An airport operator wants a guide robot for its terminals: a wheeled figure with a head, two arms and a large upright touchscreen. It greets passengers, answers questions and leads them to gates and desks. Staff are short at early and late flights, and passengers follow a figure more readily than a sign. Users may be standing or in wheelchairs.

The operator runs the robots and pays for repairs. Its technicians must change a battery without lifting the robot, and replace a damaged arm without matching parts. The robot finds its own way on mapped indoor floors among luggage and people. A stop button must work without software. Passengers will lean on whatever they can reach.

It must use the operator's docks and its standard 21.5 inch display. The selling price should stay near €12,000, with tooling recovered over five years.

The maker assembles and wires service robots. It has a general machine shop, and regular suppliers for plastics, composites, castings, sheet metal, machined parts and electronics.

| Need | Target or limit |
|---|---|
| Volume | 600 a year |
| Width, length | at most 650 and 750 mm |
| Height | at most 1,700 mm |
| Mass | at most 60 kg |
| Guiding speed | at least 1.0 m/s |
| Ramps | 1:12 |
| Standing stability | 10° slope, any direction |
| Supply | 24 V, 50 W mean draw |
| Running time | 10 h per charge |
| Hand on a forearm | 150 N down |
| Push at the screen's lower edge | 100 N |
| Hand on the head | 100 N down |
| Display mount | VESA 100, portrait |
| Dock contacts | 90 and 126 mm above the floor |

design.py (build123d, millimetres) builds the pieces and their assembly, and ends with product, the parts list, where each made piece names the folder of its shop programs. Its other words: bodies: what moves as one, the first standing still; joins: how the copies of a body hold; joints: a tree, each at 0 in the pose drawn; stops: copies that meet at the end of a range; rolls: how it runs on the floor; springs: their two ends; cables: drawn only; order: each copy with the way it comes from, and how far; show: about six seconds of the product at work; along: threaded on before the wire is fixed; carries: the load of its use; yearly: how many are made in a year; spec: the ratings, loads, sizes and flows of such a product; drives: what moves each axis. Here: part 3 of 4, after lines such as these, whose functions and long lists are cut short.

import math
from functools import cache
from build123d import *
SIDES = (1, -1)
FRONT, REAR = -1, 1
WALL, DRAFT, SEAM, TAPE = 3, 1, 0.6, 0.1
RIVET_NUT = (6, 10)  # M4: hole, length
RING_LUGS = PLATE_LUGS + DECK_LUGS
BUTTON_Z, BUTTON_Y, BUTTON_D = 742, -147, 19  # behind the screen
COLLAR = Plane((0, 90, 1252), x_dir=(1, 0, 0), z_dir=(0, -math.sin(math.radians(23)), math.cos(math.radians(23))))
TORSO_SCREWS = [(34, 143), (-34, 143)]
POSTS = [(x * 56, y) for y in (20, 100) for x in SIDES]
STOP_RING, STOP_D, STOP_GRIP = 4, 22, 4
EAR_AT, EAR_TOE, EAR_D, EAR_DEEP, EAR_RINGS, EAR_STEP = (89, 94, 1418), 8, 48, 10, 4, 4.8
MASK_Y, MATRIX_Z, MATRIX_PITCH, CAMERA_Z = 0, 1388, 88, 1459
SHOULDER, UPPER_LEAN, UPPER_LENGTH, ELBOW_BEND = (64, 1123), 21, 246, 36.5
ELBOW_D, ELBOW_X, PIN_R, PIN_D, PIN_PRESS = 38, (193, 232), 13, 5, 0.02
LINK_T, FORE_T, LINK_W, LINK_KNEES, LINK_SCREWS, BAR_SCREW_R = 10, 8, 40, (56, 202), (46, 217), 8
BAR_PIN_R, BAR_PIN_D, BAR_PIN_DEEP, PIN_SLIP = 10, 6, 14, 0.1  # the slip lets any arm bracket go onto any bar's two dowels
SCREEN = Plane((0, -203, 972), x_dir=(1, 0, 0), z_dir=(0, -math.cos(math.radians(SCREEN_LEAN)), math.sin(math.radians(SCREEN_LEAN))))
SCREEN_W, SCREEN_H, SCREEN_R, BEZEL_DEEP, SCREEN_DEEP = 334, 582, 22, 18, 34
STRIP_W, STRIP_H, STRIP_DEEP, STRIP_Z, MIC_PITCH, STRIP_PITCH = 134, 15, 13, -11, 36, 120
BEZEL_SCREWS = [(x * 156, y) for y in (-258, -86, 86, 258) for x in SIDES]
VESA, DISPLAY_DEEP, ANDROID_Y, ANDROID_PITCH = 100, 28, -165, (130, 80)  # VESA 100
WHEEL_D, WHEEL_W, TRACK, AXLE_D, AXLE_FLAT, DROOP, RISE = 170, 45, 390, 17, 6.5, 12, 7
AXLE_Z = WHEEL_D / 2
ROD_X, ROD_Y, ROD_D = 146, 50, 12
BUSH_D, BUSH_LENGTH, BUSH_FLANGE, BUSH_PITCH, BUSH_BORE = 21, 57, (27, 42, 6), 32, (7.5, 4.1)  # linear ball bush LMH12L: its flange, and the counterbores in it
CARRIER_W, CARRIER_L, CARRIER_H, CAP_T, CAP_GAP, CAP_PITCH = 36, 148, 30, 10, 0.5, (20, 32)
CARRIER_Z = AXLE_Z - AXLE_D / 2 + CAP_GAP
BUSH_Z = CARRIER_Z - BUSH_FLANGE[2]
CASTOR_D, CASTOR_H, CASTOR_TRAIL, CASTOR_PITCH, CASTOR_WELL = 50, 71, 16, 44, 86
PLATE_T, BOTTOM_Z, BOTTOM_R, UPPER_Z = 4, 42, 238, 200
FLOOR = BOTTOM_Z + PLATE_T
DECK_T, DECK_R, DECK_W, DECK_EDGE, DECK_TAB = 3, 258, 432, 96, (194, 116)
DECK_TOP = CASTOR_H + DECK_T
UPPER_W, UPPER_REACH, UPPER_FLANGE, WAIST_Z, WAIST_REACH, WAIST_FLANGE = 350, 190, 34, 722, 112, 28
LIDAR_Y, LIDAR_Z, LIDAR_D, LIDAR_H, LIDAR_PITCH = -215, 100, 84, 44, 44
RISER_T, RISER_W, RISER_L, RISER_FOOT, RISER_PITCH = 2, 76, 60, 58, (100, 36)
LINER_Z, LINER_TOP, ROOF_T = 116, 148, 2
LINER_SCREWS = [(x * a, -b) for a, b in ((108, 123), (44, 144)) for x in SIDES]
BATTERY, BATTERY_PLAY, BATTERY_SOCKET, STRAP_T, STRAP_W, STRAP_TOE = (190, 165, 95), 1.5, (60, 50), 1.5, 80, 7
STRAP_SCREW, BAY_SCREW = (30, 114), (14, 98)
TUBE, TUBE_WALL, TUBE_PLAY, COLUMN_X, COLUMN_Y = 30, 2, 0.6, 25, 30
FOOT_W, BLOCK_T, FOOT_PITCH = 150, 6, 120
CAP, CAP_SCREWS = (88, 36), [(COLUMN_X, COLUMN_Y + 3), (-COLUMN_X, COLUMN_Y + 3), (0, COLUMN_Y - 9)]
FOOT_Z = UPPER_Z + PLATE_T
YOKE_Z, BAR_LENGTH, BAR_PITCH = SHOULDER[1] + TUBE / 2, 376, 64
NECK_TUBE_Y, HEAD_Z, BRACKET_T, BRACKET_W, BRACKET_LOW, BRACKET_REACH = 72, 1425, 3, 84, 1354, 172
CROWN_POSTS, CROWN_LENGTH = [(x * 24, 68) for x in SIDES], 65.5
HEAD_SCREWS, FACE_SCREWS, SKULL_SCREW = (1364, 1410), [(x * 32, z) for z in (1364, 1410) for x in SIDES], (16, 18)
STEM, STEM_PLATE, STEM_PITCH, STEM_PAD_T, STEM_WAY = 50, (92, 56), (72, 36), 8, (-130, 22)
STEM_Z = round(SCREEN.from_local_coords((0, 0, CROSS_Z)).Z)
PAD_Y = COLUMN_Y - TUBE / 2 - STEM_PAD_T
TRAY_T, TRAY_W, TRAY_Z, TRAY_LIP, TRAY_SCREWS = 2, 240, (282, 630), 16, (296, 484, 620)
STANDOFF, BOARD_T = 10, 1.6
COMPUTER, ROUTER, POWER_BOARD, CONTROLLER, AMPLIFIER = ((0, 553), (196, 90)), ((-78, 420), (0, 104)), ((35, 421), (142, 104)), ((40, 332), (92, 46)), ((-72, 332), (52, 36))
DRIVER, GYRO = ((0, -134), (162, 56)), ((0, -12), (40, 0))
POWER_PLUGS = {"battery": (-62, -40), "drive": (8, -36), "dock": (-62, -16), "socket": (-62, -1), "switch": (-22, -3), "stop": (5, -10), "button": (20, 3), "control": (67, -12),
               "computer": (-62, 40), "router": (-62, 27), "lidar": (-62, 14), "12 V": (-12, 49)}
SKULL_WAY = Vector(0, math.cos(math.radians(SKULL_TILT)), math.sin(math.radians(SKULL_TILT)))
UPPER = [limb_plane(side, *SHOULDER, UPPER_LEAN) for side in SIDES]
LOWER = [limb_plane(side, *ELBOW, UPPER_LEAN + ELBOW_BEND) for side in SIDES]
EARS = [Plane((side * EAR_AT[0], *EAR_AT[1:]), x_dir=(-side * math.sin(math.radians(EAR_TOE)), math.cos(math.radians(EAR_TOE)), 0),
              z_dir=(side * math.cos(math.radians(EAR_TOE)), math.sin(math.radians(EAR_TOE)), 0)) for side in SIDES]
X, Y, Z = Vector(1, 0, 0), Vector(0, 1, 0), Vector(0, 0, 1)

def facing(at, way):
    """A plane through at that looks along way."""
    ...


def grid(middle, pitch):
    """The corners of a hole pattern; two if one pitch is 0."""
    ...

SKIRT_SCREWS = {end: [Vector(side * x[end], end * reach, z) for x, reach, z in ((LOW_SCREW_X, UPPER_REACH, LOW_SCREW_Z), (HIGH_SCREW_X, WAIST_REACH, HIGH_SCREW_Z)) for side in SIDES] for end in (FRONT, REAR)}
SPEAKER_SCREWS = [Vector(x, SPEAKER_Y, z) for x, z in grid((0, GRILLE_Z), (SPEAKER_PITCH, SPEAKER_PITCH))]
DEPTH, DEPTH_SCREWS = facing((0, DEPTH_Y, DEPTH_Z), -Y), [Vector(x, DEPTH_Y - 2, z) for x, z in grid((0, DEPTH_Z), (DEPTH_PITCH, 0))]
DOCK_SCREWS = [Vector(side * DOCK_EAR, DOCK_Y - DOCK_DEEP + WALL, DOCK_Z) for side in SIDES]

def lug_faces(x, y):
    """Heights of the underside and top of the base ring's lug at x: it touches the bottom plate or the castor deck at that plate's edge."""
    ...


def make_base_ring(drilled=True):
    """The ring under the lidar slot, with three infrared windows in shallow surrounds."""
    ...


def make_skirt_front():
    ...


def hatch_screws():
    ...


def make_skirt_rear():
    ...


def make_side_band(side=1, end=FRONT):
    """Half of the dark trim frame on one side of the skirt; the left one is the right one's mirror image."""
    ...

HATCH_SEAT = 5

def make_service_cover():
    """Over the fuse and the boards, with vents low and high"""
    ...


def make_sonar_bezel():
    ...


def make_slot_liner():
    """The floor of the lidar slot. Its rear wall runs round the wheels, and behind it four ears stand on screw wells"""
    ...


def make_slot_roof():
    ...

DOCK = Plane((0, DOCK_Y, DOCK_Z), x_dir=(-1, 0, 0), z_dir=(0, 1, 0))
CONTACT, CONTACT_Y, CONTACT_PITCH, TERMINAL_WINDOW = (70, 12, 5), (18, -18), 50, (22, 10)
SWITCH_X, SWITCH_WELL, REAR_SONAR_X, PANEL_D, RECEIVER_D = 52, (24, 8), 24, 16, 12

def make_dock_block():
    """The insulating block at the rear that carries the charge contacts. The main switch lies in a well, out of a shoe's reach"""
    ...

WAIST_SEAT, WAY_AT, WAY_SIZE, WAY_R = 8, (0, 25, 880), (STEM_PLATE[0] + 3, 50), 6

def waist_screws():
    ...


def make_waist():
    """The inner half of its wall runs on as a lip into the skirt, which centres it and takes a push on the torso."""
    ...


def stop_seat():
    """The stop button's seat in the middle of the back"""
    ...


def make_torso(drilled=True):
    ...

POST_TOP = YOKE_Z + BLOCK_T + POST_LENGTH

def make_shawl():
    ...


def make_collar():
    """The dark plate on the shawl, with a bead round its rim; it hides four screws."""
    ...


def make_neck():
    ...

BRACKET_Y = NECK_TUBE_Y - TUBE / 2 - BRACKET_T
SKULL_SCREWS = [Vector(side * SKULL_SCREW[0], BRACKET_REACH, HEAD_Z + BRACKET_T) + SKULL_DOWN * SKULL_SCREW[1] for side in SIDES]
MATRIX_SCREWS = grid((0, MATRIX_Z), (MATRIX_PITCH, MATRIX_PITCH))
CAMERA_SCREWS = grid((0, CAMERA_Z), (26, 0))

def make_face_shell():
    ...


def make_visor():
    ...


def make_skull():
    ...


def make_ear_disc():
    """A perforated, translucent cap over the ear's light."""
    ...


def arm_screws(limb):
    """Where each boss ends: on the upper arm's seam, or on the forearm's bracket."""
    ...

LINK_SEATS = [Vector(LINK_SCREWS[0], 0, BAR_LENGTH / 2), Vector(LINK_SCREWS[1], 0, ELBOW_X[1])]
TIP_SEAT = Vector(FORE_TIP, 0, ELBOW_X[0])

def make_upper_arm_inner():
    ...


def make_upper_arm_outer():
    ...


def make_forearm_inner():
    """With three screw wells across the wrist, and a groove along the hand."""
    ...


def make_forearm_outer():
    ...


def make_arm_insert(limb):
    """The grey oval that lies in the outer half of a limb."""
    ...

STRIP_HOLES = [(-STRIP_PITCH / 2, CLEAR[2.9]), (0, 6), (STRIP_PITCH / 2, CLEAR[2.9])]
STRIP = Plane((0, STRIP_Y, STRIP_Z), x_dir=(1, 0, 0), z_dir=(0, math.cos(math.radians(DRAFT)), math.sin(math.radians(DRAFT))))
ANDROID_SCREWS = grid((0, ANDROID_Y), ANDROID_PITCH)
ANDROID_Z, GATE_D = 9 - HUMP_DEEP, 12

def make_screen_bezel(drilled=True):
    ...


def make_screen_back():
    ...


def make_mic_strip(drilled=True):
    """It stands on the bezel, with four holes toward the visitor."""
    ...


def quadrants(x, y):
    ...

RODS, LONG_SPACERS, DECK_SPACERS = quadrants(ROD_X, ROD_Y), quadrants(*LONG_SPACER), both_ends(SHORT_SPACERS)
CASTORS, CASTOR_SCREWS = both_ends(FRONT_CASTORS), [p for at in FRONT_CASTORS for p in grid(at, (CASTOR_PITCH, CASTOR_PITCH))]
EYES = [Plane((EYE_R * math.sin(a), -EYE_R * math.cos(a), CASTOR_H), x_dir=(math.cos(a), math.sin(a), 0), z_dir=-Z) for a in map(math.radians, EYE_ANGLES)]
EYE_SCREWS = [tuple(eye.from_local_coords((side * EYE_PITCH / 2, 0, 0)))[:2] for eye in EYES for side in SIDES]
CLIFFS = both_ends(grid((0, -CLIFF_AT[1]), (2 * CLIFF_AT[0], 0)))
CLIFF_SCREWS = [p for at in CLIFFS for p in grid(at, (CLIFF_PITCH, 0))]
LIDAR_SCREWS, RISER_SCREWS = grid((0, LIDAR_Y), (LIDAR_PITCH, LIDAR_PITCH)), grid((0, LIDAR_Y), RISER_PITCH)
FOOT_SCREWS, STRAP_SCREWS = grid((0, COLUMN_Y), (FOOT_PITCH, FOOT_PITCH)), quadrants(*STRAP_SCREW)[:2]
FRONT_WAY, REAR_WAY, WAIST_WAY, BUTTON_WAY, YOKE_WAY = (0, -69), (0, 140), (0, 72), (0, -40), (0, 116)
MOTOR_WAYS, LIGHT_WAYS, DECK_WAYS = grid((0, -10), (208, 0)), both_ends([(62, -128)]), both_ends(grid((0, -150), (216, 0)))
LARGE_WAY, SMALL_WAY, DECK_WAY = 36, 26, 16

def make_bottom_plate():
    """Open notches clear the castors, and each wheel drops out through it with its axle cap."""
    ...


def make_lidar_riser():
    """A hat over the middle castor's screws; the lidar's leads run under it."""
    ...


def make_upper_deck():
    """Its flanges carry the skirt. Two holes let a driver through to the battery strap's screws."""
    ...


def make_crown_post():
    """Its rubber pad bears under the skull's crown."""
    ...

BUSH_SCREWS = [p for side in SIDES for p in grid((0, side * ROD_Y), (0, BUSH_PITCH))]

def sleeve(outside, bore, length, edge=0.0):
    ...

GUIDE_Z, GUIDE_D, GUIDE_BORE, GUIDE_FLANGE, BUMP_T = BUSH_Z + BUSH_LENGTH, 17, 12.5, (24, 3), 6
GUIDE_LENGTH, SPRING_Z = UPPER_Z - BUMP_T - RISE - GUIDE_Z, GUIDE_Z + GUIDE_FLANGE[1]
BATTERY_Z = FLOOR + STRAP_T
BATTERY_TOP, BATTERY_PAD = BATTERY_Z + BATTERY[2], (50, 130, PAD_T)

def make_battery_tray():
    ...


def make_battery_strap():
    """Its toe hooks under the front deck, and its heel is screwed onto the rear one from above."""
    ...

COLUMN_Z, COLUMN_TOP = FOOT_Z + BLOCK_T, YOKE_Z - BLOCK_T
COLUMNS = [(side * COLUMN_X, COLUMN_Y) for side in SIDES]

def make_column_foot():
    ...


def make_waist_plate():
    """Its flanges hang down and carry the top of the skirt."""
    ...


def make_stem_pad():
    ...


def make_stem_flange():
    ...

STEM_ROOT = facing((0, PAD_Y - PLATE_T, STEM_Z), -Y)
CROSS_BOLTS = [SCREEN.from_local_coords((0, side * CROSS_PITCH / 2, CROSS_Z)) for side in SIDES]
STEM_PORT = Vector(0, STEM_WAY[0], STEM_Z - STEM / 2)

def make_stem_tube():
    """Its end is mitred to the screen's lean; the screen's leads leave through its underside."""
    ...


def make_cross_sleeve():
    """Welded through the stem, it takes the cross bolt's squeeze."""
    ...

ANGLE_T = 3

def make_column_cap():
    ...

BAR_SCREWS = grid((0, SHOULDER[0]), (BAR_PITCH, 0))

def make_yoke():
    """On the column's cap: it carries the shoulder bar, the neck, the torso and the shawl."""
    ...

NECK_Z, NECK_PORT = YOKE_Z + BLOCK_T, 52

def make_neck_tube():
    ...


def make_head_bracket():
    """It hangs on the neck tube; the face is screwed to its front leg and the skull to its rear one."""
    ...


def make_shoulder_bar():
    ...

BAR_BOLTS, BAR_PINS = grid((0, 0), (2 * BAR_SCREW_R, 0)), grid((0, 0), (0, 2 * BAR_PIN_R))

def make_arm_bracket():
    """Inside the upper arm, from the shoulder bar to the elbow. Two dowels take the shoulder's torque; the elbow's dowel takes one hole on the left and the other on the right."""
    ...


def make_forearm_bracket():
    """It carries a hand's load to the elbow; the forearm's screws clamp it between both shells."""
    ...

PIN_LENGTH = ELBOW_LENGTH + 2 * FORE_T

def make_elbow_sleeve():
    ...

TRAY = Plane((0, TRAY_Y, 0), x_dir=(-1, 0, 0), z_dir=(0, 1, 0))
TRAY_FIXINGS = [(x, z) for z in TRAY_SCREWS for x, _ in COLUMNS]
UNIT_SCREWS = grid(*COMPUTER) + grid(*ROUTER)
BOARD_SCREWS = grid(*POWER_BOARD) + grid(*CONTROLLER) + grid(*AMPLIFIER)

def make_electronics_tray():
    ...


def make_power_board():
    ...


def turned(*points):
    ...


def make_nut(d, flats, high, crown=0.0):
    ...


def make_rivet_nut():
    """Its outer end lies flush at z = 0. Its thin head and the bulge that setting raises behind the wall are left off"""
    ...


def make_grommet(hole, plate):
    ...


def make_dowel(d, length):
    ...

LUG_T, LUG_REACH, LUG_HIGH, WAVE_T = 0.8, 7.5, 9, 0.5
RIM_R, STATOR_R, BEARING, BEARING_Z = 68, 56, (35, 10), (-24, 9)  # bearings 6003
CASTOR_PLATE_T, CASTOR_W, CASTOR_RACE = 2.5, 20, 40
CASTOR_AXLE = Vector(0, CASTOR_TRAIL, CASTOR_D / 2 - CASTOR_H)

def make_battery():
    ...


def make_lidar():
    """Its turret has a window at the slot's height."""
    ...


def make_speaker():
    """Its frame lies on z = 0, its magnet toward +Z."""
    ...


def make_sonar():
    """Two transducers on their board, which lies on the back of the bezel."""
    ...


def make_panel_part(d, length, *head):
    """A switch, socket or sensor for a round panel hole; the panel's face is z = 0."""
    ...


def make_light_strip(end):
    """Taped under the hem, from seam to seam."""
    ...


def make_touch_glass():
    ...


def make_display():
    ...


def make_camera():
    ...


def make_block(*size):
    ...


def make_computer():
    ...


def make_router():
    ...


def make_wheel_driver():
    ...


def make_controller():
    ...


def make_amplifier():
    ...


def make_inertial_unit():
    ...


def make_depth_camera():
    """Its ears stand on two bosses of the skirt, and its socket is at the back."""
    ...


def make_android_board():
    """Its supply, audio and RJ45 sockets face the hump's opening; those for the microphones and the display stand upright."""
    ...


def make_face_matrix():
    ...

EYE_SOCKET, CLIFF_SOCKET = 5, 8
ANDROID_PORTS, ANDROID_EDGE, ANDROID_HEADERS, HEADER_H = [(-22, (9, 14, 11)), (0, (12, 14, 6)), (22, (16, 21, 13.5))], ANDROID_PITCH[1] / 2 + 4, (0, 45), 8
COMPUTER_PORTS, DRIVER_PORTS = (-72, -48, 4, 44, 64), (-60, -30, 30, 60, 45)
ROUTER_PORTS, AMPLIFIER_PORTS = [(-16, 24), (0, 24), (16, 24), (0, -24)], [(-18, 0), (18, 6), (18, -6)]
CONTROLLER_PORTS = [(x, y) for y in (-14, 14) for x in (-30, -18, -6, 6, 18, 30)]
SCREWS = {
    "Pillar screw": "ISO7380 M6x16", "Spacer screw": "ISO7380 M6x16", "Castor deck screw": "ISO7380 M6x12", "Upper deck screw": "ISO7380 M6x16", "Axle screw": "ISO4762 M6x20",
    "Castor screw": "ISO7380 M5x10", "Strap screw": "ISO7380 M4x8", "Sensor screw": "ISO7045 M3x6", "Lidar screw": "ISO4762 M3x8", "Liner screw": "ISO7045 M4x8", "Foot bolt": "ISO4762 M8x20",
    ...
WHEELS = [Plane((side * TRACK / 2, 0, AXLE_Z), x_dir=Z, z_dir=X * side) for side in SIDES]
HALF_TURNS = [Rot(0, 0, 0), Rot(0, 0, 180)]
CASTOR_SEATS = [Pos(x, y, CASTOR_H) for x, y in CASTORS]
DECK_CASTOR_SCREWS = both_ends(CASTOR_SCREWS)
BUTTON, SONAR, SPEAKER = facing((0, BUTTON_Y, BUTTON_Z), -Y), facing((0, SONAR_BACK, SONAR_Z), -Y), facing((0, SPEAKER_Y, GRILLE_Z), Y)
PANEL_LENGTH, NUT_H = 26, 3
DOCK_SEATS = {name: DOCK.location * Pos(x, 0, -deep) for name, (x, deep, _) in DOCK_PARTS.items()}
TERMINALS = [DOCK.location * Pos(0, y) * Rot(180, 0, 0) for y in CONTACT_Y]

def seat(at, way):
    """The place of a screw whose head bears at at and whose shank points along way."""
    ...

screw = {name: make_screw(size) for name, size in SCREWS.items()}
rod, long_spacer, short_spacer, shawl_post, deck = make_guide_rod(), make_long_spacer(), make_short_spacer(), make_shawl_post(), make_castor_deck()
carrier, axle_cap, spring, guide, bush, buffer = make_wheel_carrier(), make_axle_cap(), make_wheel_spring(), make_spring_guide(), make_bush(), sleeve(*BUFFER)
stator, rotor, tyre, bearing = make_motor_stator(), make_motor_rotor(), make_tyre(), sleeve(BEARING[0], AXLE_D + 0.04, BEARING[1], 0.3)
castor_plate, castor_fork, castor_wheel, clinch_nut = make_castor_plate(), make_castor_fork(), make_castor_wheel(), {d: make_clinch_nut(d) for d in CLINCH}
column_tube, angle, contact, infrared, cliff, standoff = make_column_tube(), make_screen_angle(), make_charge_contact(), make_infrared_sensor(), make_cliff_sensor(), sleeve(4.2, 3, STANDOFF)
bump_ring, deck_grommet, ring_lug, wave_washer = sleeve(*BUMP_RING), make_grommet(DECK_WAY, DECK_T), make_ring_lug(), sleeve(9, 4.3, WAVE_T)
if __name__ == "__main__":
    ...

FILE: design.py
    rear_sonar, bar_dowel = make_panel_part(PANEL_D, PANEL_LENGTH, (9, 0), (9, 1.5), (7, 1.5), (7, 1), (0, 1)), make_dowel(BAR_PIN_D, BAR_PIN_DEEP + LINK_T)
    foot_nut, cross_nut, dock_nut = make_nut(8, 13, 6.8, 2.4), make_nut(6, 10, 5.2, 1.8), make_nut(PANEL_D, 19, NUT_H)
    large_grommet, small_grommet, rivet_nut, cross_sleeve = make_grommet(LARGE_WAY, PLATE_T), make_grommet(SMALL_WAY, PLATE_T), make_rivet_nut(), make_cross_sleeve()
    crown_post, crown_pad, fore_bracket = make_crown_post(), turned((0, 0), (5, 0), (4.2, -3), (0, -3)), make_forearm_bracket()
    ear, ear_light = make_ear_disc(), sleeve(EAR_D - 1, 16, BOARD_T)
    upper_inner, upper_outer, fore_inner, fore_outer = make_upper_arm_inner(), make_upper_arm_outer(), make_forearm_inner(), make_forearm_outer()
    upper_insert, fore_insert, arm_bracket, elbow_sleeve, dowel = make_arm_insert("upper"), make_arm_insert("fore"), make_arm_bracket(), make_elbow_sleeve(), make_dowel(PIN_D, PIN_LENGTH)
    assembly = Compound(children=[
        Pos(0, 0, BOTTOM_Z) * make_bottom_plate(),  # Bottom plate-1
        *[Pos(x, y, FLOOR) * rod for x, y in RODS],  # Guide rod
        *[Pos(x, y, FLOOR) * long_spacer for x, y in LONG_SPACERS],  # Long spacer
        *[seat((x, y, BOTTOM_Z), Z) * screw["Pillar screw"] for x, y in RODS + LONG_SPACERS],  # Pillar screw
        *[eye.location * infrared for eye in EYES],  # Infrared sensor
        *[Pos(x, y, FLOOR) * HALF_TURNS[y > 0] * cliff for x, y in CLIFFS],  # Cliff sensor
        *[at * screw["Sensor screw"] for at in [seat((x, y, CASTOR_H - 2), Z) for x, y in EYE_SCREWS] + [seat((x, y, FLOOR + 2), -Z) for x, y in CLIFF_SCREWS]],  # Sensor screw
        *[Pos(x, y, FLOOR) * buffer for x, y in RODS],  # Buffer
        *[Pos(side * ROD_X, 0, CARRIER_Z) * carrier for side in SIDES],  # Wheel carrier
        *[Pos(x, y, BUSH_Z) * bush for x, y in RODS],  # Bush
        *[seat((side * ROD_X + x, y, BUSH_Z + BUSH_BORE[1]), Z) * screw["Bush screw"] for side in SIDES for x, y in BUSH_SCREWS],  # Bush screw
        *[Pos(side * ROD_X, 0, CARRIER_Z - CAP_GAP - CAP_T) * axle_cap for side in SIDES],  # Axle cap
        *[seat((x, y, CARRIER_Z - CAP_GAP - CAP_T), Z) * screw["Axle screw"] for side in SIDES for x, y in grid((side * ROD_X, 0), CAP_PITCH)],  # Axle screw
        *[wheel.location * stator for wheel in WHEELS],  # Motor stator
        *[wheel.location * rotor for wheel in WHEELS],  # Motor rotor
        *[wheel.offset(z).location * bearing for wheel in WHEELS for z in BEARING_Z],  # Motor bearing
        *[wheel.location * tyre for wheel in WHEELS],  # Tyre
        *[Pos(x, y, GUIDE_Z) * guide for x, y in RODS],  # Spring guide
        *[Pos(x, y, SPRING_Z) * spring for x, y in RODS],  # Wheel spring
        *[Pos(x, y, UPPER_Z - BUMP_T) * bump_ring for x, y in RODS],  # Bump ring
        Pos(0, 0, FLOOR) * make_battery_tray(),  # Battery tray-1
        *[seat((x, y, BATTERY_Z), -Z) * screw["Bay screw"] for x, y in quadrants(*BAY_SCREW)],  # Bay screw
        Pos(0, 0, BATTERY_Z) * make_battery(),  # Battery-1
        Pos(0, 0, BATTERY_TOP) * make_block(*BATTERY_PAD),  # Battery pad-1
        Location() * make_battery_strap(),  # Battery strap-1
        *[seat((x, y, DECK_TOP + STRAP_T), -Z) * screw["Strap screw"] for x, y in STRAP_SCREWS],  # Strap screw
        *[Pos(0, 0, CASTOR_H) * half * deck for half in HALF_TURNS],  # Castor deck
        *[Pos(x, y, CASTOR_H) * deck_grommet for x, y in DECK_WAYS],  # Deck grommet
        *[Pos(x, y, FLOOR) * short_spacer for x, y in DECK_SPACERS],  # Short spacer
        *[seat((x, y, DECK_TOP), -Z) * screw["Castor deck screw"] for x, y in DECK_SPACERS],  # Castor deck screw
        *[seat((x, y, BOTTOM_Z), Z) * screw["Spacer screw"] for x, y in DECK_SPACERS],  # Spacer screw
        *[Pos(x, y, DECK_TOP) * clinch_nut[5] for x, y in DECK_CASTOR_SCREWS],  # Clinch nut
        *[seat((x, y, CASTOR_H - CASTOR_PLATE_T), Z) * screw["Castor screw"] for x, y in DECK_CASTOR_SCREWS],  # Castor screw
        *[at * castor_plate for at in CASTOR_SEATS],  # Castor plate
        *[at * castor_fork for at in CASTOR_SEATS],  # Castor fork
        *[at * facing(CASTOR_AXLE, X).location * castor_wheel for at in CASTOR_SEATS],  # Castor wheel
        Pos(0, LIDAR_Y, DECK_TOP) * make_lidar_riser(),  # Lidar riser-1
        Pos(0, LIDAR_Y, LIDAR_Z) * make_lidar(),  # Lidar-1
        *[seat((x, y, LIDAR_Z - RISER_T), Z) * screw["Lidar screw"] for x, y in LIDAR_SCREWS],  # Lidar screw
        *[seat((x, y, DECK_TOP + RISER_T), -Z) * screw["Riser screw"] for x, y in RISER_SCREWS],  # Riser screw
        Location() * make_slot_liner(),  # Slot liner-1
        *[seat((x, y, DECK_TOP + WALL), -Z) * screw["Liner screw"] for x, y in LINER_SCREWS],  # Liner screw
        Pos(0, 0, LINER_TOP) * make_slot_roof(),  # Slot roof-1
        Pos(0, 0, UPPER_Z) * make_upper_deck(),  # Upper deck-1
        *[seat((x, y, FOOT_Z), -Z) * screw["Upper deck screw"] for x, y in RODS + LONG_SPACERS],  # Upper deck screw
        *[Pos(x, y, z) * large_grommet for ways, z in (((FRONT_WAY, REAR_WAY), UPPER_Z), ((WAIST_WAY, BUTTON_WAY), WAIST_Z)) for x, y in ways],  # Large grommet
        *[Pos(x, y, z) * small_grommet for ways, z in ((MOTOR_WAYS, UPPER_Z), (LIGHT_WAYS, BOTTOM_Z)) for x, y in ways],  # Small grommet
        Pos(*YOKE_WAY, YOKE_Z) * make_grommet(SMALL_WAY, BLOCK_T),  # Yoke grommet-1
        Pos(*DRIVER[0], FOOT_Z) * make_wheel_driver(),  # Wheel driver-1
        *[seat((x, y, FOOT_Z + 2), -Z) * screw["Driver screw"] for x, y in grid(*DRIVER)],  # Driver screw
        Pos(0, 0, FOOT_Z) * make_column_foot(),  # Column foot-1
        *[seat((x, y, COLUMN_Z), -Z) * screw["Foot bolt"] for x, y in FOOT_SCREWS],  # Foot bolt
        *[seat((x, y, UPPER_Z), Z) * foot_nut for x, y in FOOT_SCREWS],  # Foot nut
        *[Pos(x, y, COLUMN_Z) * column_tube for x, y in COLUMNS],  # Column tube
        Pos(0, 0, WAIST_Z) * make_waist_plate(),  # Waist plate-1
        facing((0, PAD_Y + STEM_PAD_T, STEM_Z), -Y).location * make_stem_pad(),  # Stem pad-1
        Pos(0, 0, COLUMN_TOP) * make_column_cap(),  # Column cap-1
        Pos(*GYRO[0], COLUMN_Z) * make_inertial_unit(),  # Inertial unit-1
        *[seat((x, y, COLUMN_Z + 2), -Z) * screw["Gyro screw"] for x, y in grid(*GYRO)],  # Gyro screw
        TRAY.location * make_electronics_tray(),  # Electronics tray-1
        *[TRAY.location * seat((x, y, TRAY_T), -Z) * screw["Tray screw"] for x, y in TRAY_FIXINGS],  # Tray screw
        *[at * rivet_nut for at in [TRAY.location * Pos(x, y) for x, y in TRAY_FIXINGS] + [seat((0, NECK_TUBE_Y - TUBE / 2, z), Y) for z in HEAD_SCREWS]],  # Rivet nut
        *[TRAY.location * seat((x, y, 0), Z) * clinch_nut[3] for x, y in UNIT_SCREWS],  # Unit nut
        *[TRAY.location * Pos(x, y) * standoff for x, y in BOARD_SCREWS],  # Standoff
        TRAY.location * Pos(*COMPUTER[0], TRAY_T) * make_computer(),  # Computer-1
        TRAY.location * Pos(*ROUTER[0], TRAY_T) * make_router(),  # Router-1
        *[TRAY.location * seat((x, y, TRAY_T + 2), -Z) * screw["Unit screw"] for x, y in UNIT_SCREWS],  # Unit screw
        TRAY.location * Pos(*POWER_BOARD[0], STANDOFF) * make_power_board(),  # Power board-1
        TRAY.location * Pos(*CONTROLLER[0], STANDOFF) * make_controller(),  # Controller-1
        TRAY.location * Pos(*AMPLIFIER[0], STANDOFF) * make_amplifier(),  # Amplifier-1
        *[TRAY.location * seat((x, y, STANDOFF + BOARD_T), -Z) * screw["Board screw"] for x, y in BOARD_SCREWS],  # Board screw
        Location() * make_base_ring(),  # Base ring-1
        *[seat((x, y, lug_faces(x, y)[0] - 0.02), Z) * screw["Ring screw"] for x, y in RING_LUGS],  # Ring screw
        Location() * make_light_strip(FRONT),  # Light strip-1
        Location() * make_light_strip(REAR),  # Rear light strip-1
        Location() * make_skirt_front(),  # Skirt front-1
        *[seat(at + Y * PLATE_T, -Y) * screw["Front skirt screw"] for at in SKIRT_SCREWS[FRONT]],  # Front skirt screw
        SPEAKER.location * make_speaker(),  # Speaker-1
        *[seat(at + Y * 2, -Y) * screw["Speaker screw"] for at in SPEAKER_SCREWS],  # Speaker screw
        DEPTH.location * make_depth_camera(),  # Depth camera-1
        *[seat(at + Y * 2, -Y) * screw["Depth screw"] for at in DEPTH_SCREWS],  # Depth screw
        Location() * make_sonar_bezel(),  # Sonar bezel-1
        SONAR.location * make_sonar(),  # Sonar-1
        BUTTON.location * make_panel_part(BUTTON_D, PANEL_LENGTH, (11, 0), (10, 1.8), (8, 1.8), (8, 1), (7, 1.5), (0, 1.5)),  # Power button-1
        BUTTON.offset(-WALL - NUT_H).location * make_nut(BUTTON_D, 22, NUT_H),  # Power button nut-1
        Location() * make_skirt_rear(),  # Skirt rear-1
        *[seat(at + Y * WALL, -Y) * screw["Rear skirt screw"] for at in SKIRT_SCREWS[REAR]],  # Rear skirt screw
        DOCK.location * make_dock_block(),  # Dock block-1
        *[seat(at - Y * WALL, Y) * screw["Dock screw"] for at in DOCK_SCREWS],  # Dock screw
        *[DOCK.location * Pos(0, y) * contact for y in CONTACT_Y],  # Charge contact
        *[DOCK.location * seat((x, y, -WALL), Z) * screw["Contact screw"] for row in CONTACT_Y for x, y in grid((0, row), (CONTACT_PITCH, 0))],  # Contact screw
        *[at * ring_lug for at in TERMINALS],  # Ring lug
        *[at * Pos(0, 0, LUG_T) * wave_washer for at in TERMINALS],  # Terminal washer
        *[at * Pos(0, 0, LUG_T + WAVE_T) * screw["Terminal screw"] for at in TERMINALS],  # Terminal screw
        DOCK_SEATS["Dock receiver"] * make_panel_part(RECEIVER_D, PANEL_LENGTH, (7, 0), (7, 1), (4, 2.5), (0, 3)),  # Dock receiver-1
        DOCK_SEATS["Dock receiver"] * Pos(0, 0, -WALL - NUT_H) * make_nut(RECEIVER_D, 15, NUT_H),  # Receiver nut-1
        DOCK_SEATS["Main switch"] * make_panel_part(PANEL_D, PANEL_LENGTH, (9, 0), (8.5, 1.5), (6.5, 1.5), (6.5, 3), (0, 3)),  # Main switch-1
        DOCK_SEATS["Charge socket"] * make_panel_part(PANEL_D, PANEL_LENGTH, (9.5, 0), (9.5, 2), (6, 2), (6, -8), (0, -8)),  # Charge socket-1
        *[DOCK_SEATS[name] * rear_sonar for name in ("Left sonar", "Right sonar")],  # Rear sonar
        *[at * Pos(0, 0, -WALL - NUT_H) * dock_nut for name, at in DOCK_SEATS.items() if name != "Dock receiver"],  # Dock nut
        Location() * make_service_cover(),  # Service cover-1
        *[seat(at + Y * HATCH_SEAT, -Y) * screw["Cover screw"] for at in hatch_screws()],  # Cover screw
        Location() * make_side_band(1, FRONT),  # Left front band-1
        Location() * make_side_band(1, REAR),  # Left rear band-1
        Location() * make_side_band(-1, FRONT),  # Right front band-1
        Location() * make_side_band(-1, REAR),  # Right rear band-1
        Location() * make_waist(),  # Waist-1
        Location() * make_torso(),  # Torso-1
        *[seat(at + Z * WAIST_SEAT, -Z) * screw["Waist screw"] for at in waist_screws()],  # Waist screw
        stop_seat().location * make_panel_part(STOP_D, PANEL_LENGTH + 10, (14.5, 0), (14.5, 5), (9, 5), (9, 12), (19, 12), (19, 17), (12, 21), (0, 22)),  # Stop button-1
        stop_seat().offset(-STOP_GRIP - NUT_H).location * make_nut(STOP_D, 26, NUT_H),  # Stop button nut-1
        Pos(0, 0, YOKE_Z) * make_yoke(),  # Yoke-1
        Pos(0, NECK_TUBE_Y, NECK_Z) * make_neck_tube(),  # Neck tube-1
        *[seat((x, y, NECK_Z), -Z) * screw["Yoke screw"] for x, y in CAP_SCREWS],  # Yoke screw
        *[seat((x, y, NECK_Z), -Z) * screw["Torso screw"] for x, y in TORSO_SCREWS],  # Torso screw
        *[Pos(x, y, NECK_Z) * shawl_post for x, y in POSTS],  # Shawl post
        *[seat((x, y, YOKE_Z), Z) * screw["Post screw"] for x, y in POSTS],  # Post screw
        Pos(0, *SHOULDER) * make_shoulder_bar(),  # Shoulder bar-1
        *[seat((x, y, NECK_Z), -Z) * screw["Bar screw"] for x, y in BAR_SCREWS],  # Bar screw
        *[arm.location * Pos(x, y, BAR_LENGTH / 2 - BAR_PIN_DEEP) * bar_dowel for arm in UPPER for x, y in BAR_PINS],  # Shoulder dowel
        STEM_ROOT.offset(-PLATE_T).location * make_stem_flange(),  # Stem flange-1
        STEM_ROOT.location * make_stem_tube(),  # Stem tube-1
        Pos(STEM_PORT) * make_grommet(STEM_WAY[1], TUBE_WALL),  # Stem grommet-1
        *[facing(at - X * STEM / 2, X).location * cross_sleeve for at in CROSS_BOLTS],  # Cross sleeve
        *[STEM_ROOT.location * seat((x, y, 0), -Z) * screw["Stem screw"] for x, y in grid((0, 0), STEM_PITCH)],  # Stem screw
        Location() * make_shawl(),  # Shawl-1
        *[seat((x, y, POST_TOP + WALL), -Z) * screw["Shawl screw"] for x, y in POSTS],  # Shawl screw
        COLLAR.location * make_collar(),  # Collar-1
        Location() * make_neck(),  # Neck-1
        SCREEN.location * make_screen_bezel(),  # Screen bezel-1
        SCREEN.location * STRIP.location * make_mic_strip(),  # Microphone strip-1
        SCREEN.location * STRIP.location * Pos(0, 0, STRIP_H - 10) * make_block(STRIP_PITCH - 8, 5, 8),  # Microphone array-1
        *[SCREEN.location * STRIP.location * seat((x, 0, -WALL), Z) * screw["Strip screw"] for x, _ in STRIP_HOLES[::2]],  # Strip screw
        SCREEN.location * make_touch_glass(),  # Touch glass-1
        SCREEN.location * make_display(),  # Display-1
        SCREEN.location * make_screen_back(),  # Screen back-1
        SCREEN.location * Pos(0, ANDROID_Y, ANDROID_Z) * make_android_board(),  # Android board-1
        *[SCREEN.location * seat((x, y, ANDROID_Z + BOARD_T), -Z) * screw["Android screw"] for x, y in ANDROID_SCREWS],  # Android screw
        *[SCREEN.location * seat((x, y, -BEZEL_DEEP - WALL), Z) * screw["Bezel screw"] for x, y in BEZEL_SCREWS],  # Bezel screw
        *[SCREEN.location * half * angle for half in HALF_TURNS],  # Screen angle
        *[SCREEN.location * seat((x, y, -SCREEN_DEEP - ANGLE_T), Z) * screw["Display screw"] for x, y in grid((0, 0), (VESA, VESA))],  # Display screw
        *[seat(at + X * (STEM / 2 + ANGLE_T), -X) * screw["Cross bolt"] for at in CROSS_BOLTS],  # Cross bolt
        *[seat(at - X * (STEM / 2 + ANGLE_T), X) * cross_nut for at in CROSS_BOLTS],  # Cross nut
        Location() * make_head_bracket(),  # Head bracket-1
        *[seat((0, BRACKET_Y, z), Y) * screw["Head screw"] for z in HEAD_SCREWS],  # Head screw
        *[seat((x, BRACKET_Y + BRACKET_T, z), -Y) * clinch_nut[4] for x, z in FACE_SCREWS],  # Face nut
        *[Pos(x, y, HEAD_Z + BRACKET_T) * crown_post for x, y in CROWN_POSTS],  # Crown post
        *[seat((x, y, HEAD_Z), Z) * screw["Crown screw"] for x, y in CROWN_POSTS],  # Crown screw
        *[seat((x, y, HEAD_Z + BRACKET_T + CROWN_LENGTH), Z) * crown_pad for x, y in CROWN_POSTS],  # Crown pad
        Location() * make_skull(),  # Skull-1
        *[seat(at - SKULL_WAY * BRACKET_T, SKULL_WAY) * screw["Skull screw"] for at in SKULL_SCREWS],  # Skull screw
        *[plane.location * ear for plane in EARS],  # Ear disc
        *[plane.offset(-EAR_DEEP - BOARD_T).location * ear_light for plane in EARS],  # Ear light
        Location() * make_face_shell(),  # Face shell-1
        *[seat((x, BRACKET_Y - WALL, z), Y) * screw["Face screw"] for x, z in FACE_SCREWS],  # Face screw
        facing((0, MASK_Y, MATRIX_Z), -Y).location * make_face_matrix(),  # Face matrix-1
        facing((0, MASK_Y, CAMERA_Z), -Y).location * make_camera(),  # Camera-1
        *[seat((x, MASK_Y - BOARD_T, z), Y) * screw["Matrix screw"] for x, z in MATRIX_SCREWS + CAMERA_SCREWS],  # Matrix screw
        Location() * make_visor(),  # Visor-1
        *[arm.location * upper_inner for arm in UPPER],  # Upper arm inner
        *[arm.location * upper_outer for arm in UPPER],  # Upper arm outer
        *[arm.location * upper_insert for arm in UPPER],  # Upper arm insert
        *[arm.location * arm_bracket for arm in UPPER],  # Arm bracket
        *[arm.location * seat((x, y, BAR_LENGTH / 2 + LINK_T), -Z) * screw["Shoulder screw"] for arm in UPPER for x, y in BAR_BOLTS],  # Shoulder screw
        *[arm.location * seat(at + Z * LINK_T, -Z) * screw["Link screw"] for arm in UPPER for at in LINK_SEATS],  # Link screw
        *[arm.location * seat(at + Z * WALL, -Z) * screw["Upper arm screw"] for arm in UPPER for at in arm_screws("upper")],  # Upper arm screw
        *[arm.offset(ELBOW_X[0]).location * elbow_sleeve for arm in LOWER],  # Elbow sleeve
        *[arm.location * Pos(PIN_R, 0, ELBOW_X[0] - FORE_T) * dowel for arm in LOWER],  # Elbow dowel
        *[arm.offset(ELBOW_X[0] - FORE_T).location * fore_bracket for arm in LOWER],  # Forearm bracket
        *[arm.location * seat((0, 0, ELBOW_X[0] - FORE_T), Z) * screw["Inner elbow screw"] for arm in LOWER],  # Inner elbow screw
        *[arm.location * seat((0, 0, ELBOW_X[1] + LINK_T), -Z) * screw["Outer elbow screw"] for arm in LOWER],  # Outer elbow screw
        *[arm.location * fore_inner for arm in LOWER],  # Forearm inner
        *[arm.location * fore_outer for arm in LOWER],  # Forearm outer
        *[arm.location * fore_insert for arm in LOWER],  # Forearm insert
        *[arm.location * seat(at - Z * (FORE_T + WALL), Z) * screw["Forearm screw"] for arm in LOWER for at in arm_screws("fore")],  # Forearm screw
        *[arm.location * seat(TIP_SEAT - Z * FORE_T, Z) * screw["Tip screw"] for arm in LOWER],  # Tip screw
    ])


# ---------------------------------------------------------------- Product

STEEL, ALUMINIUM, SHEET_ALUMINIUM = "mild steel S235", "aluminium 6061-T6", "aluminium 5052-H32"
MADE = {
    ("ABS", "white paint"): ["Base ring", "Skirt front", "Skirt rear", "Service cover", "Torso", "Shawl", "Face shell", "Skull", "Upper arm inner", "Upper arm outer", "Forearm inner", "Forearm outer",
                             "Screen bezel", "Screen back", "Microphone strip"],
    ("ABS", "#3a3b3d paint"): ["Left front band", "Left rear band", "Right front band", "Right rear band", "Collar"],
    ("ABS", "#6d7173 paint"): ["Upper arm insert", "Forearm insert"],
    ("ABS", "#a9adb5 paint"): ["Waist", "Neck"],
    ("ABS", "#9d9aa0 plastic"): ["Slot liner"],
    ("ABS", "black plastic"): ["Sonar bezel", "Dock block", "Slot roof"],
    ("PC", "#08080a plastic"): ["Visor"],
    ("PC", "#d9d2f5 plastic"): ["Ear disc"],
    (STEEL, "zinc steel"): ["Bottom plate", "Castor deck", "Upper deck", "Axle cap", "Battery tray", "Battery strap", "Electronics tray", "Head bracket", "Screen angle", "Lidar riser"],
    (SHEET_ALUMINIUM, "aluminium"): ["Arm bracket", "Forearm bracket"],
    ("acetal (POM)", "black plastic"): ["Spring guide"],
    (STEEL, "dark grey paint"): ["Column foot", "Column tube", "Waist plate", "Stem pad", "Column cap", "Yoke", "Neck tube", "Stem flange", "Stem tube", "Cross sleeve"],
    ("free-cutting steel 11SMnPb30", "zinc steel"): ["Short spacer", "Long spacer", "Shawl post", "Crown post"],
    ("hardened shaft steel", "steel"): ["Guide rod"],
    ("spring steel", "steel"): ["Wheel spring"],
    (ALUMINIUM, "aluminium"): ["Wheel carrier", "Shoulder bar", "Elbow sleeve"],
    ("brass C260", "nickel"): ["Charge contact"],
    ("FR4", "green plastic"): ["Power board"],
}
MOTOR = "brushless hub motor 24 V 150 W, 170 x 45, with Hall sensors and 1024-line encoder"

CASTOR, DISPLAY = "plate castor 50 mm, double ball race, 35 kg", "21.5 inch touch display 12 V 15 W, 1920 x 1080"


def thread(male, d, pitch, start, end, x=0.0, y=0.0):
    return {"male": male, "d": d, "pitch": pitch, "from": [x, y, start], "to": [x, y, end]}


def unit(bought, finish, grams, **more):
    return {"bought": bought, "finish": finish, "grams": grams, **more}


def panel_part(bought, finish, grams, d):
    return unit(bought, finish, grams, threads=[thread(True, d, 1, 0, -14)])


def panel_nut(d):
    return unit(f"panel nut M{d} x 1", "steel", round(d / 7), threads=[thread(False, d, 1, 0, NUT_H)])


BOUGHT = {
    **{name: {"bought": size} for name, size in SCREWS.items()},
    "Foot nut": {"bought": "ISO7040 M8"}, "Cross nut": {"bought": "ISO7040 M6"}, "Standoff": {"bought": f"STANDOFF M3x{STANDOFF}"},
    **{name: {"bought": f"CLINCH M{d}"} for name, d in (("Clinch nut", 5), ("Face nut", 4), ("Unit nut", 3))},
    "Rivet nut": unit("blind rivet nut M4 x 10, thin head, knurled", "zinc steel", 1, threads=[thread(False, 4, 0.7, -3, -RIVET_NUT[1])]),
    "Elbow dowel": {"bought": f"ISO2338 {PIN_D}x{PIN_LENGTH}"}, "Shoulder dowel": {"bought": f"ISO2338 {BAR_PIN_D}x{BAR_PIN_DEEP + LINK_T}"},
    "Terminal washer": {"bought": "DIN137 M4"}, "Ring lug": unit("tinned ring lug M4 for 1.5 mm2, bent", "steel", 1, material="copper"),
    "Motor stator": unit(MOTOR, "copper", 1150), "Motor rotor": unit(MOTOR, "aluminium", 1050), "Motor bearing": unit(MOTOR, "steel", 39), "Tyre": unit(MOTOR, "black rubber", 400, material="rubber"),
    "Castor plate": unit(CASTOR, "zinc steel", 80), "Castor fork": unit(CASTOR, "zinc steel", 70), "Castor wheel": unit(CASTOR, "grey plastic", 40),
    "Bush": unit("linear ball bush LMH12LUU, 12 x 21 x 57, oval flange, sealed", "steel", 105),
    "Buffer": unit("rubber buffer sleeve 22 x 12.4 x 13", "black rubber", 4, material="rubber"), "Bump ring": unit("rubber buffer ring 17 x 12.4 x 6", "black rubber", 1, material="rubber"),
    **{f"{name} grommet": unit(f"rubber grommet for a {hole} mm hole in {t} mm plate", "black rubber", 2, material="rubber")
       for name, hole, t in (("Large", LARGE_WAY, PLATE_T), ("Small", SMALL_WAY, PLATE_T), ("Deck", DECK_WAY, DECK_T), ("Yoke", SMALL_WAY, BLOCK_T), ("Stem", STEM_WAY[1], TUBE_WALL))},
    "Crown pad": {"bought": "FOOT 10x3"},
    "Battery": unit("lithium battery 24 V 40 Ah with protection board, thermistor and RS-485 gauge", "blue plastic", 5200),
    "Battery pad": unit("self-adhesive foam pad 50 x 130 x 5", "black foam", 3, material="foam"),
    "Lidar": unit("lidar 40 m, 24 V 3 W", "black plastic", 230, threads=[thread(False, 3, 0.5, 0, 7, x, y) for x, y in grid((0, 0), (LIDAR_PITCH, LIDAR_PITCH))]),
    "Infrared sensor": unit("infrared distance sensor 5 V 0.2 W", "black plastic", 8), "Cliff sensor": unit("infrared cliff sensor 5 V 0.1 W", "black plastic", 5),
    "Sonar": unit("ultrasonic sensor 5 V 0.1 W", "#2b2c30 plastic", 12),
    "Depth camera": unit("depth camera 0.2 to 4 m, view 87 x 58 degrees, 5 V 2 W, USB", "black plastic", 70),
    **{name: unit("blue side-bending LED light strip 5 x 2.5, 12 V 1.6 W, self-adhesive", "#5a8cff plastic", 12) for name in ("Light strip", "Rear light strip")},
    "Wheel driver": unit("two-channel servo driver 24 V, 15 A a channel peak, CAN, enable input", "black paint", 420),
    "Inertial unit": unit("inertial unit 5 V 0.2 W", "red paint", 20),
    "Computer": unit("fanless industrial computer 24 V 12 W", "dark grey paint", 1200),
    "Router": unit("wireless and 4G router 24 V 3 W", "black paint", 160),
    "Controller": unit("microcontroller board 5 V 1 W with CAN and USB", "green plastic", 45),
    "Amplifier": unit("class D amplifier board 12 V 10 W", "green plastic", 35),
    "Speaker": unit("speaker 4 ohm 10 W, 100 mm", "black paint", 320),
    "Touch glass": unit(DISPLAY, "#10141c plastic", 790),
    "Display": unit(DISPLAY, "zinc steel", 1900, threads=[thread(False, 4, 0.7, -DISPLAY_DEEP, -DISPLAY_DEEP + 11, x, y) for x, y in grid((0, 0), (VESA, VESA))]),
    "Android board": unit("Android board 12 V 5 W", "green plastic", 90),
    "Microphone array": unit("four-microphone array 5 V 0.3 W, USB", "black plastic", 8),
    "Face matrix": unit("red LED matrix 32 x 32, 5 V 2 W", "black plastic", 50),
    "Camera": unit("camera module 8 megapixels 5 V 1 W, USB", "black plastic", 15),
    "Ear light": unit("LED ring 5 V 0.3 W", "white plastic", 4),
    "Power button": panel_part("push button 19 mm, 24 V 2 A", "steel", 18, BUTTON_D), "Power button nut": panel_nut(BUTTON_D),
    "Stop button": panel_part("latching emergency stop button 22 mm, two closed contacts, 24 V 3 A", "red plastic", 45, STOP_D), "Stop button nut": panel_nut(STOP_D),
    "Main switch": panel_part("latching main switch 16 mm, 24 V 5 A", "steel", 14, PANEL_D), "Charge socket": panel_part("charge socket GX16, two poles, 7 A", "steel", 14, PANEL_D), "Dock nut": panel_nut(PANEL_D),
    "Dock receiver": panel_part("infrared dock receiver 5 V 0.1 W", "#30080a plastic", 6, RECEIVER_D), "Receiver nut": panel_nut(RECEIVER_D),
    "Rear sonar": panel_part("ultrasonic sensor M16, 5 V 0.1 W", "#2b2c30 plastic", 12, PANEL_D),
}


def copies(name, count, first=1, step=1):
    return [f"{name}-{first + k * step}" for k in range(count)]


def put(names, way=None, travel=60):
    step = {"put": [names] if isinstance(names, str) else names}
    return step if way is None else step | {"from": [round(v, 4) for v in Vector(way)], "travel": travel}


def group(name, *steps):
    return {"group": name, "steps": list(steps)}


HANDS = ("left", "right")
CORNERS = [f"{end} {place}" for end, hands in (("front", HANDS), ("rear", HANDS[::-1])) for place in (*hands, "middle")]
BODIES, JOINTS, STOPS, JOINS = {"frame": []}, [], [], []
for k, (hand, side) in enumerate(zip(HANDS, SIDES), 1):
    BODIES[f"{hand} carrier"] = [f"Wheel carrier-{k}", f"Axle cap-{k}", f"Motor stator-{k}", *copies("Axle screw", 4, 4 * k - 3), *copies("Bush", 2, k, 2), *copies("Bush screw", 4, 4 * k - 3), *copies("Spring guide", 2, k, 2)]
    BODIES[f"{hand} wheel"] = [f"Motor rotor-{k}", f"Tyre-{k}", *copies("Motor bearing", 2, 2 * k - 1)]
    JOINTS += [{"name": f"{hand} suspension", "type": "slide", "on": "frame", "moves": f"{hand} carrier", "at": [side * ROD_X, ROD_Y, AXLE_Z], "axis": [0, 0, 1], "range": [-DROOP, RISE]},
               {"name": f"{hand} wheel", "type": "hinge", "on": f"{hand} carrier", "moves": f"{hand} wheel", "at": [side * TRACK / 2, 0, AXLE_Z], "axis": [1, 0, 0]}]
    STOPS += [{"joint": f"{hand} suspension", "at": -DROOP, "between": [f"Bush-{k}", f"Buffer-{k}"]}, {"joint": f"{hand} suspension", "at": RISE, "between": [f"Spring guide-{k}", f"Bump ring-{k}"]}]
    JOINS += [[f"Elbow dowel-{k}", f"Elbow sleeve-{k}", "press"], *([dowel, "Shoulder bar-1", "press"] for dowel in copies("Shoulder dowel", 2, 2 * k - 1))]
    JOINS += [[f"{a}-{k}", f"{b}-{k}", "glue"] for a, b in (("Upper arm insert", "Upper arm outer"), ("Forearm insert", "Forearm outer"), ("Ear light", "Ear disc"))]
    JOINS += [[f"Ear disc-{k}", "Skull-1", "glue"], *([f"{hand.title()} {end} band-1", f"Skirt {end}-1", "glue"] for end in ("front", "rear"))]
    JOINS += [[f"Column tube-{k}", f"{plate}-1", "weld"] for plate in ("Column foot", "Waist plate", "Stem pad", "Column cap")]
for k, (corner, (x, y)) in enumerate(zip(CORNERS, CASTORS), 1):
    BODIES |= {f"{corner} fork": [f"Castor fork-{k}"], f"{corner} castor": [f"Castor wheel-{k}"]}
    JOINTS += [{"name": f"{corner} swivel", "type": "hinge", "on": "frame", "moves": f"{corner} fork", "at": [x, y, CASTOR_H - 5], "axis": [0, 0, 1]},
               {"name": f"{corner} castor", "type": "hinge", "on": f"{corner} fork", "moves": f"{corner} castor", "at": [x, y + CASTOR_TRAIL, CASTOR_D / 2], "axis": [1, 0, 0]}]
JOINS += [[ring, plate, "glue"] for name, plate in (("Buffer", "Bottom plate-1"), ("Bump ring", "Upper deck-1")) for ring in copies(name, len(RODS))]
JOINS += [[f"Clinch nut-{k + 1}", f"Castor deck-{k // len(CASTOR_SCREWS) + 1}", "press"] for k in range(len(DECK_CASTOR_SCREWS))]
JOINS += [[nut, f"{sheet}-1", "press"] for name, count, sheet in (("Standoff", 12, "Electronics tray"), ("Unit nut", 6, "Electronics tray"), ("Face nut", 4, "Head bracket"))
          for nut in copies(name, count)]
# The rivet nuts are set with a blind riveter
JOINS += [[nut, tube, "crimp"] for nut, tube in zip(copies("Rivet nut", 8), ["Column tube-2", "Column tube-1"] * len(TRAY_SCREWS) + ["Neck tube-1"] * len(HEAD_SCREWS))]
JOINS += [["Neck tube-1", "Yoke-1", "weld"], *([piece, "Stem tube-1", "weld"] for piece in ("Stem flange-1", *copies("Cross sleeve", 2)))]
JOINS += [[f"Crown pad-{k}", f"Crown post-{k}", "glue"] for k in (1, 2)]
JOINS += [[f"{a}-1", f"{b}-1", "glue"] for a, b in (("Slot roof", "Slot liner"), ("Sonar bezel", "Skirt front"), ("Sonar", "Sonar bezel"), ("Collar", "Shawl"), ("Neck", "Collar"), ("Visor", "Face shell"),
                                                    ("Touch glass", "Screen bezel"), ("Microphone array", "Microphone strip"), ("Battery pad", "Battery"), ("Light strip", "Base ring"), ("Rear light strip", "Skirt rear"))]


def carrier_steps(k):
    motor = [f"Motor stator-{k}", f"Motor rotor-{k}", f"Tyre-{k}", *copies("Motor bearing", 2, 2 * k - 1)]
    return [group(f"carrier {k}", put(f"Wheel carrier-{k}"), put(copies("Bush", 2, k, 2), -Z, 70), put(copies("Bush screw", 4, 4 * k - 3), -Z), put(motor, -Z), put(f"Axle cap-{k}", -Z), put(copies("Axle screw", 4, 4 * k - 3), -Z)),
            put(f"@carrier {k}", Z, 210)]


def deck_steps(k, *more):
    castors = [put([f"Castor {part}-{n}" for part in ("plate", "fork", "wheel")], -Z) for n in range(3 * k - 2, 3 * k + 1)]
    return [group(f"deck {k}", put(f"Castor deck-{k}"), put(copies("Clinch nut", 12, 12 * k - 11) + copies("Deck grommet", 2, 2 * k - 1), Z, 20), *castors, put(copies("Castor screw", 12, 12 * k - 11), -Z, 90),
                  put(copies("Short spacer", 6, 6 * k - 5), -Z), put(copies("Castor deck screw", 6, 6 * k - 5), Z), *more), put(f"@deck {k}", Z, 220), put(copies("Spacer screw", 6, 6 * k - 5), -Z)]


def arm_steps(k):
    """The arm hangs on both shoulder dowels by its own weight while its screws are tightened."""
    out = X * SIDES[k - 1]
    return [group(f"elbow {k}", put(f"Elbow sleeve-{k}"), put(f"Elbow dowel-{k}", out)),
            group(f"forearm {k}", put(f"Forearm bracket-{k}"), put(f"@elbow {k}", out), put(f"Inner elbow screw-{k}", -out), put(f"Forearm outer-{k}", out), put(f"Tip screw-{k}", -out), put(f"Forearm inner-{k}", -out),
                  put(copies("Forearm screw", 4, 4 * k - 3), -out), put(f"Forearm insert-{k}", out)),
            group(f"arm {k}", put(f"Upper arm inner-{k}"), put(f"Arm bracket-{k}", out), put(copies("Link screw", 2, 2 * k - 1), out), put(f"@forearm {k}", -out, 120), put(f"Outer elbow screw-{k}", out)),
            put(f"@arm {k}", out, 150), put(copies("Shoulder screw", 2, 2 * k - 1), out), put(f"Upper arm outer-{k}", out), put(copies("Upper arm screw", 4, 4 * k - 3), out), put(f"Upper arm insert-{k}", out)]


FORWARD, UPWARD, STOP_WAY = SCREEN.z_dir, (SCREEN.location * STRIP.location).z_axis.direction, stop_seat().z_dir
# Machine screws without a lock nut get threadlocker. The axle screws take 3 N m; the rods are tightened last, with the carriers run up and down.
ORDER = [
    put("Bottom plate-1"), put(copies("Guide rod", 4) + copies("Long spacer", 4), Z), put(copies("Pillar screw", 8), -Z), put(copies("Small grommet", 2, 3), Z, 20),
    put(copies("Cliff sensor", 4), Z), put(copies("Sensor screw", 8, 7), Z), put("Battery tray-1", Z, 170), put(copies("Bay screw", 4), Z),
    put(copies("Buffer", 4), Z, 170), *carrier_steps(1), *carrier_steps(2), put(copies("Spring guide", 4), Z, 110), put(copies("Wheel spring", 4), Z, 110),
    group("lidar", put("Lidar riser-1"), put("Lidar-1", Z), put(copies("Lidar screw", 4), -Z)),
    *deck_steps(1, put(copies("Infrared sensor", 3), -Z), put(copies("Sensor screw", 6), -Z), put("@lidar", Z), put(copies("Riser screw", 4), Z, 90), put("Slot liner-1", Z, 80), put(copies("Liner screw", 4), Z, 100),
                put("Slot roof-1", Z)), *deck_steps(2),
    group("column", put("Column foot-1"), put(copies("Column tube", 2), Z), put("Waist plate-1", Z, 460), put("Stem pad-1", -Y), put("Column cap-1", Z),
          put(copies("Large grommet", 2, 3), Z, 20), put(copies("Rivet nut", 6), Y, 20)),
    group("upper frame", put("Upper deck-1"), put(copies("Large grommet", 2) + copies("Small grommet", 2), Z, 20), put(copies("Bump ring", 4), -Z), put("@column", Z), put(copies("Foot bolt", 4), Z), put(copies("Foot nut", 4), -Z),
          put("Wheel driver-1", Z), put(copies("Driver screw", 4), Z), put("Inertial unit-1", Z), put(copies("Gyro screw", 2), Z)),
    # The motors' leads are plugged into the driver here, with the frame still open.
    put("@upper frame", Z), put(copies("Upper deck screw", 8), Z),
    group("tray", put("Electronics tray-1"), put(copies("Standoff", 12) + copies("Unit nut", 6), -Y)), put("@tray", Y, 160), put(copies("Tray screw", 6), Y),
    put(["Computer-1", "Router-1", "Power board-1", "Controller-1", "Amplifier-1"], Y, 160), put(copies("Unit screw", 6) + copies("Board screw", 12), Y, 160),
    put("Base ring-1", -Y, 300), put(copies("Ring screw", 4), -Z, 80), put("Light strip-1", -Z),
    group("sonar", put("Sonar bezel-1"), put("Sonar-1", Y)),
    group("front", put("Skirt front-1"), put("@sonar", Y), put("Depth camera-1", Y), put(copies("Depth screw", 2), Y), put("Speaker-1", Y), put(copies("Speaker screw", 4), Y), put("Power button-1", -Y), put("Power button nut-1", Y)),
    put("@front", -Y, 300), put(copies("Front skirt screw", 4), Y, 420),
    group("dock", put("Dock block-1"), put([*copies("Charge contact", 2), "Dock receiver-1", "Main switch-1", "Charge socket-1", *copies("Rear sonar", 2)], Y),
          put([*copies("Contact screw", 4), *copies("Dock nut", 4), "Receiver nut-1"], -Y, 80), *(put(copies(name, 2), -Y, 80) for name in ("Ring lug", "Terminal washer", "Terminal screw"))),
    group("rear", put("Skirt rear-1"), put("@dock", -Y, 80), put(copies("Dock screw", 2), -Y), put("Rear light strip-1", -Z)),
    # The battery slides in over the rear castors and is screwed down from above, so it is changed with the robot on its wheels.
    group("battery", put("Battery-1"), put("Battery pad-1", Z), put("Battery strap-1", Z, 110)),
    {"put": ["@battery"], "path": [[0, STRAP_TOE + 2, 0], [0, 0, 33], [0, 380, 0]]}, put(copies("Strap screw", 2), Z, 160),
    put("@rear", Y, 300), put(copies("Rear skirt screw", 4), Y, 90), put("Service cover-1", Y), put(copies("Cover screw", 4), Y),
    *(put(f"{hand.title()} {end} band-1", X * side, 120) for hand, side in zip(HANDS, SIDES) for end in ("front", "rear")),
    group("body", put("Waist-1"), put("Torso-1", Z), put(copies("Waist screw", 3), Z, 340), put("Stop button-1", STOP_WAY), put("Stop button nut-1", -STOP_WAY)), put("@body", Z, 400),
    group("yoke", put("Yoke-1"), put("Neck tube-1", Z), put(copies("Rivet nut", 2, 7), -Y, 20), put("Yoke grommet-1", Z, 20), put(copies("Shawl post", 4), Z), put(copies("Post screw", 4), -Z)),
    put("@yoke", Z, 120), put(copies("Yoke screw", 3) + copies("Torso screw", 2), Z, 100),
    group("bar", put("Shoulder bar-1"), *(put(copies("Shoulder dowel", 2, 2 * k + 1), X * side) for k, side in enumerate(SIDES))), put("@bar", X, 370), put(copies("Bar screw", 2), Z, 100),
    # The screen's three leads lie on the column; they are drawn through the stem as it goes on, and plugged into the screen's back once that hangs.
    group("stem", put("Stem flange-1"), put("Stem tube-1", -Y), put(copies("Cross sleeve", 2), X), put("Stem grommet-1", -Z, 20)), put("@stem", -Y, 150), put(copies("Stem screw", 4), -Y, 200),
    put("Shawl-1", Z, 560), put(copies("Shawl screw", 4), Z, 90), {"put": ["Collar-1"], "path": [[0, -1.2, 4], [0, 0, 220]]}, put("Neck-1", Z, 220),
    group("microphones", put("Microphone strip-1"), put("Microphone array-1", -UPWARD)),
    group("screen back", put("Screen back-1"), put("Android board-1", FORWARD), put(copies("Android screw", 4), FORWARD)),
    group("screen", put("Screen bezel-1"), put("@microphones", UPWARD), put(copies("Strip screw", 2), -UPWARD, 30), put(["Touch glass-1", "Display-1"], -FORWARD), put("@screen back", -FORWARD),
          put(copies("Bezel screw", 8), -FORWARD), put(copies("Screen angle", 2), -FORWARD), put(copies("Display screw", 4), -FORWARD)),
    put("@screen", FORWARD, 100), put(copies("Cross bolt", 2), X, 180), put(copies("Cross nut", 2), -X, 180),
    *(group(f"ear {k}", put(f"Ear disc-{k}"), put(f"Ear light-{k}", -plane.z_dir)) for k, plane in enumerate(EARS, 1)),
    group("bracket", put("Head bracket-1"), put(copies("Face nut", 4), Y, 20), put(copies("Crown post", 2), Z), put(copies("Crown screw", 2), -Z, 90), put(copies("Crown pad", 2), Z)),
    group("skull", put("Skull-1"), put("@bracket", -SKULL_WAY, 200), put(copies("Skull screw", 2), -SKULL_WAY, 200), *(put(f"@ear {k}", plane.z_dir) for k, plane in enumerate(EARS, 1))),
    put("@skull", Z, 160), put(copies("Head screw", 2), -Y, 80), put("Face shell-1", -Y, 100), put(copies("Face screw", 4), -Y, 120), put(["Face matrix-1", "Camera-1"], -Y, 70), put(copies("Matrix screw", 6), -Y, 70),
    put("Visor-1", -Y), *arm_steps(1), *arm_steps(2),
]


def lead(d, *corners, finish="black rubber", last="frame"):
    """A cable from plug to plug round these corners, bent at 3.3 diameters. Its last run lies on the body last."""
    corners = [Vector(p) for p in corners]
    ways = [(b - a).normalized() for a, b in zip(corners, corners[1:])]
    stops = [(corners[0], ways[0])]
    for corner, a, b in zip(corners[1:], ways, ways[1:]):
        setback = 3.3 * d * math.tan(math.radians(a.get_angle(b) / 2))
        stops += [(corner - a * setback, a), (corner + b * setback, b)]
    stops.append((corners[-1], ways[-1]))
    return {"d": d, "finish": finish, "through": [[last if k >= len(stops) - 3 else "frame", [round(v, 1) for v in at], [round(v, 3) for v in way]] for k, (at, way) in enumerate(stops)]}


def plugged(unit, port, high, lane, shift=0.0):
    """From a socket of a unit on the tray straight back to y = lane."""
    at = TRAY.from_local_coords((unit[0][0] + port[0] - shift, unit[0][1] + port[1], high))
    return [at, Vector(at.X, lane, at.Z)]


def power(name, lane, shift=0.0):
    return plugged(POWER_BOARD, POWER_PLUGS[name], STANDOFF + 13, lane, shift)


def controller(k, lane, shift=0.0):
    return plugged(CONTROLLER, CONTROLLER_PORTS[k], STANDOFF + 10, lane, shift)


def router(k, lane):
    return plugged(ROUTER, ROUTER_PORTS[k], TRAY_T + 28, lane)


def amplifier(k, lane):
    return plugged(AMPLIFIER, AMPLIFIER_PORTS[k], STANDOFF + 9, lane)


def computer(k, lane):
    at = TRAY.from_local_coords((COMPUTER_PORTS[k], COMPUTER[0][1] - 67, TRAY_T + 34))
    return [at, at - Z * 14, Vector(at.X, lane, at.Z - 14)]


def driver(k, reach):
    at = Vector(DRIVER_PORTS[k], DRIVER[0][1] + 49, FOOT_Z + 14)
    return [at, at + Y * reach]


def dock(x, y, deep, reach):
    return [DOCK.from_local_coords((-x, y, -deep - run)) for run in (0, reach)]


def down(way, x, y, high, low):
    """Straight down through one of the cable ways, x and y off its middle."""
    return [Vector(way[0] + x, way[1] + y, z) for z in (high, low)]


def trunk(x, y, column):
    """Up through the waist plate, and on between the column's tubes at column."""
    return [*down(WAIST_WAY, x, y, 700, 745), Vector(*column, 810)]


def into_screen(x, y, z, shift, k):
    """Along the stem, out through its underside, and down the screen's back to a socket of the Android board."""
    port, size = ANDROID_PORTS[k]
    mouth = Vector(port, ANDROID_Y + ANDROID_EDGE, ANDROID_Z + BOARD_T + size[2] / 2)
    return [(x, y, z), *down(tuple(STEM_PORT), x, shift, z, 895), SCREEN.from_local_coords(mouth + Y * 37), SCREEN.from_local_coords(mouth)]


def into_head(x):
    port = NECK_Z + NECK_PORT
    return [(x, 42, 1066), (x, YOKE_WAY[1], 1096), (x, YOKE_WAY[1], port), (x, NECK_TUBE_Y + 3, port)]


OVER_DECK, UNDER_DECK = DECK_TOP + 14, FLOOR + CLIFF_SOCKET


def to_front_deck(port, slot, x):
    """From the controller between the column's tubes, and down in front of the battery at x."""
    return [*controller(port, 90, slot / 2), (slot, 90, 236), *down(FRONT_WAY, slot, 6, 236, 190), (x, -108, 190), (x, -108, OVER_DECK)]


def to_rear_deck(port, x, y):
    return [*controller(port, REAR_WAY[1] + y, x / 4), *down(REAR_WAY, x, y, 250, 186)]


def to_cliff(k, high):
    """Down through a castor deck to a cliff sensor."""
    x, y = CLIFFS[k]
    return [*down(DECK_WAYS[k], math.copysign(2, x), 0, high, UNDER_DECK), *((x, y - math.copysign(run, y), UNDER_DECK) for run in (31, 11))]
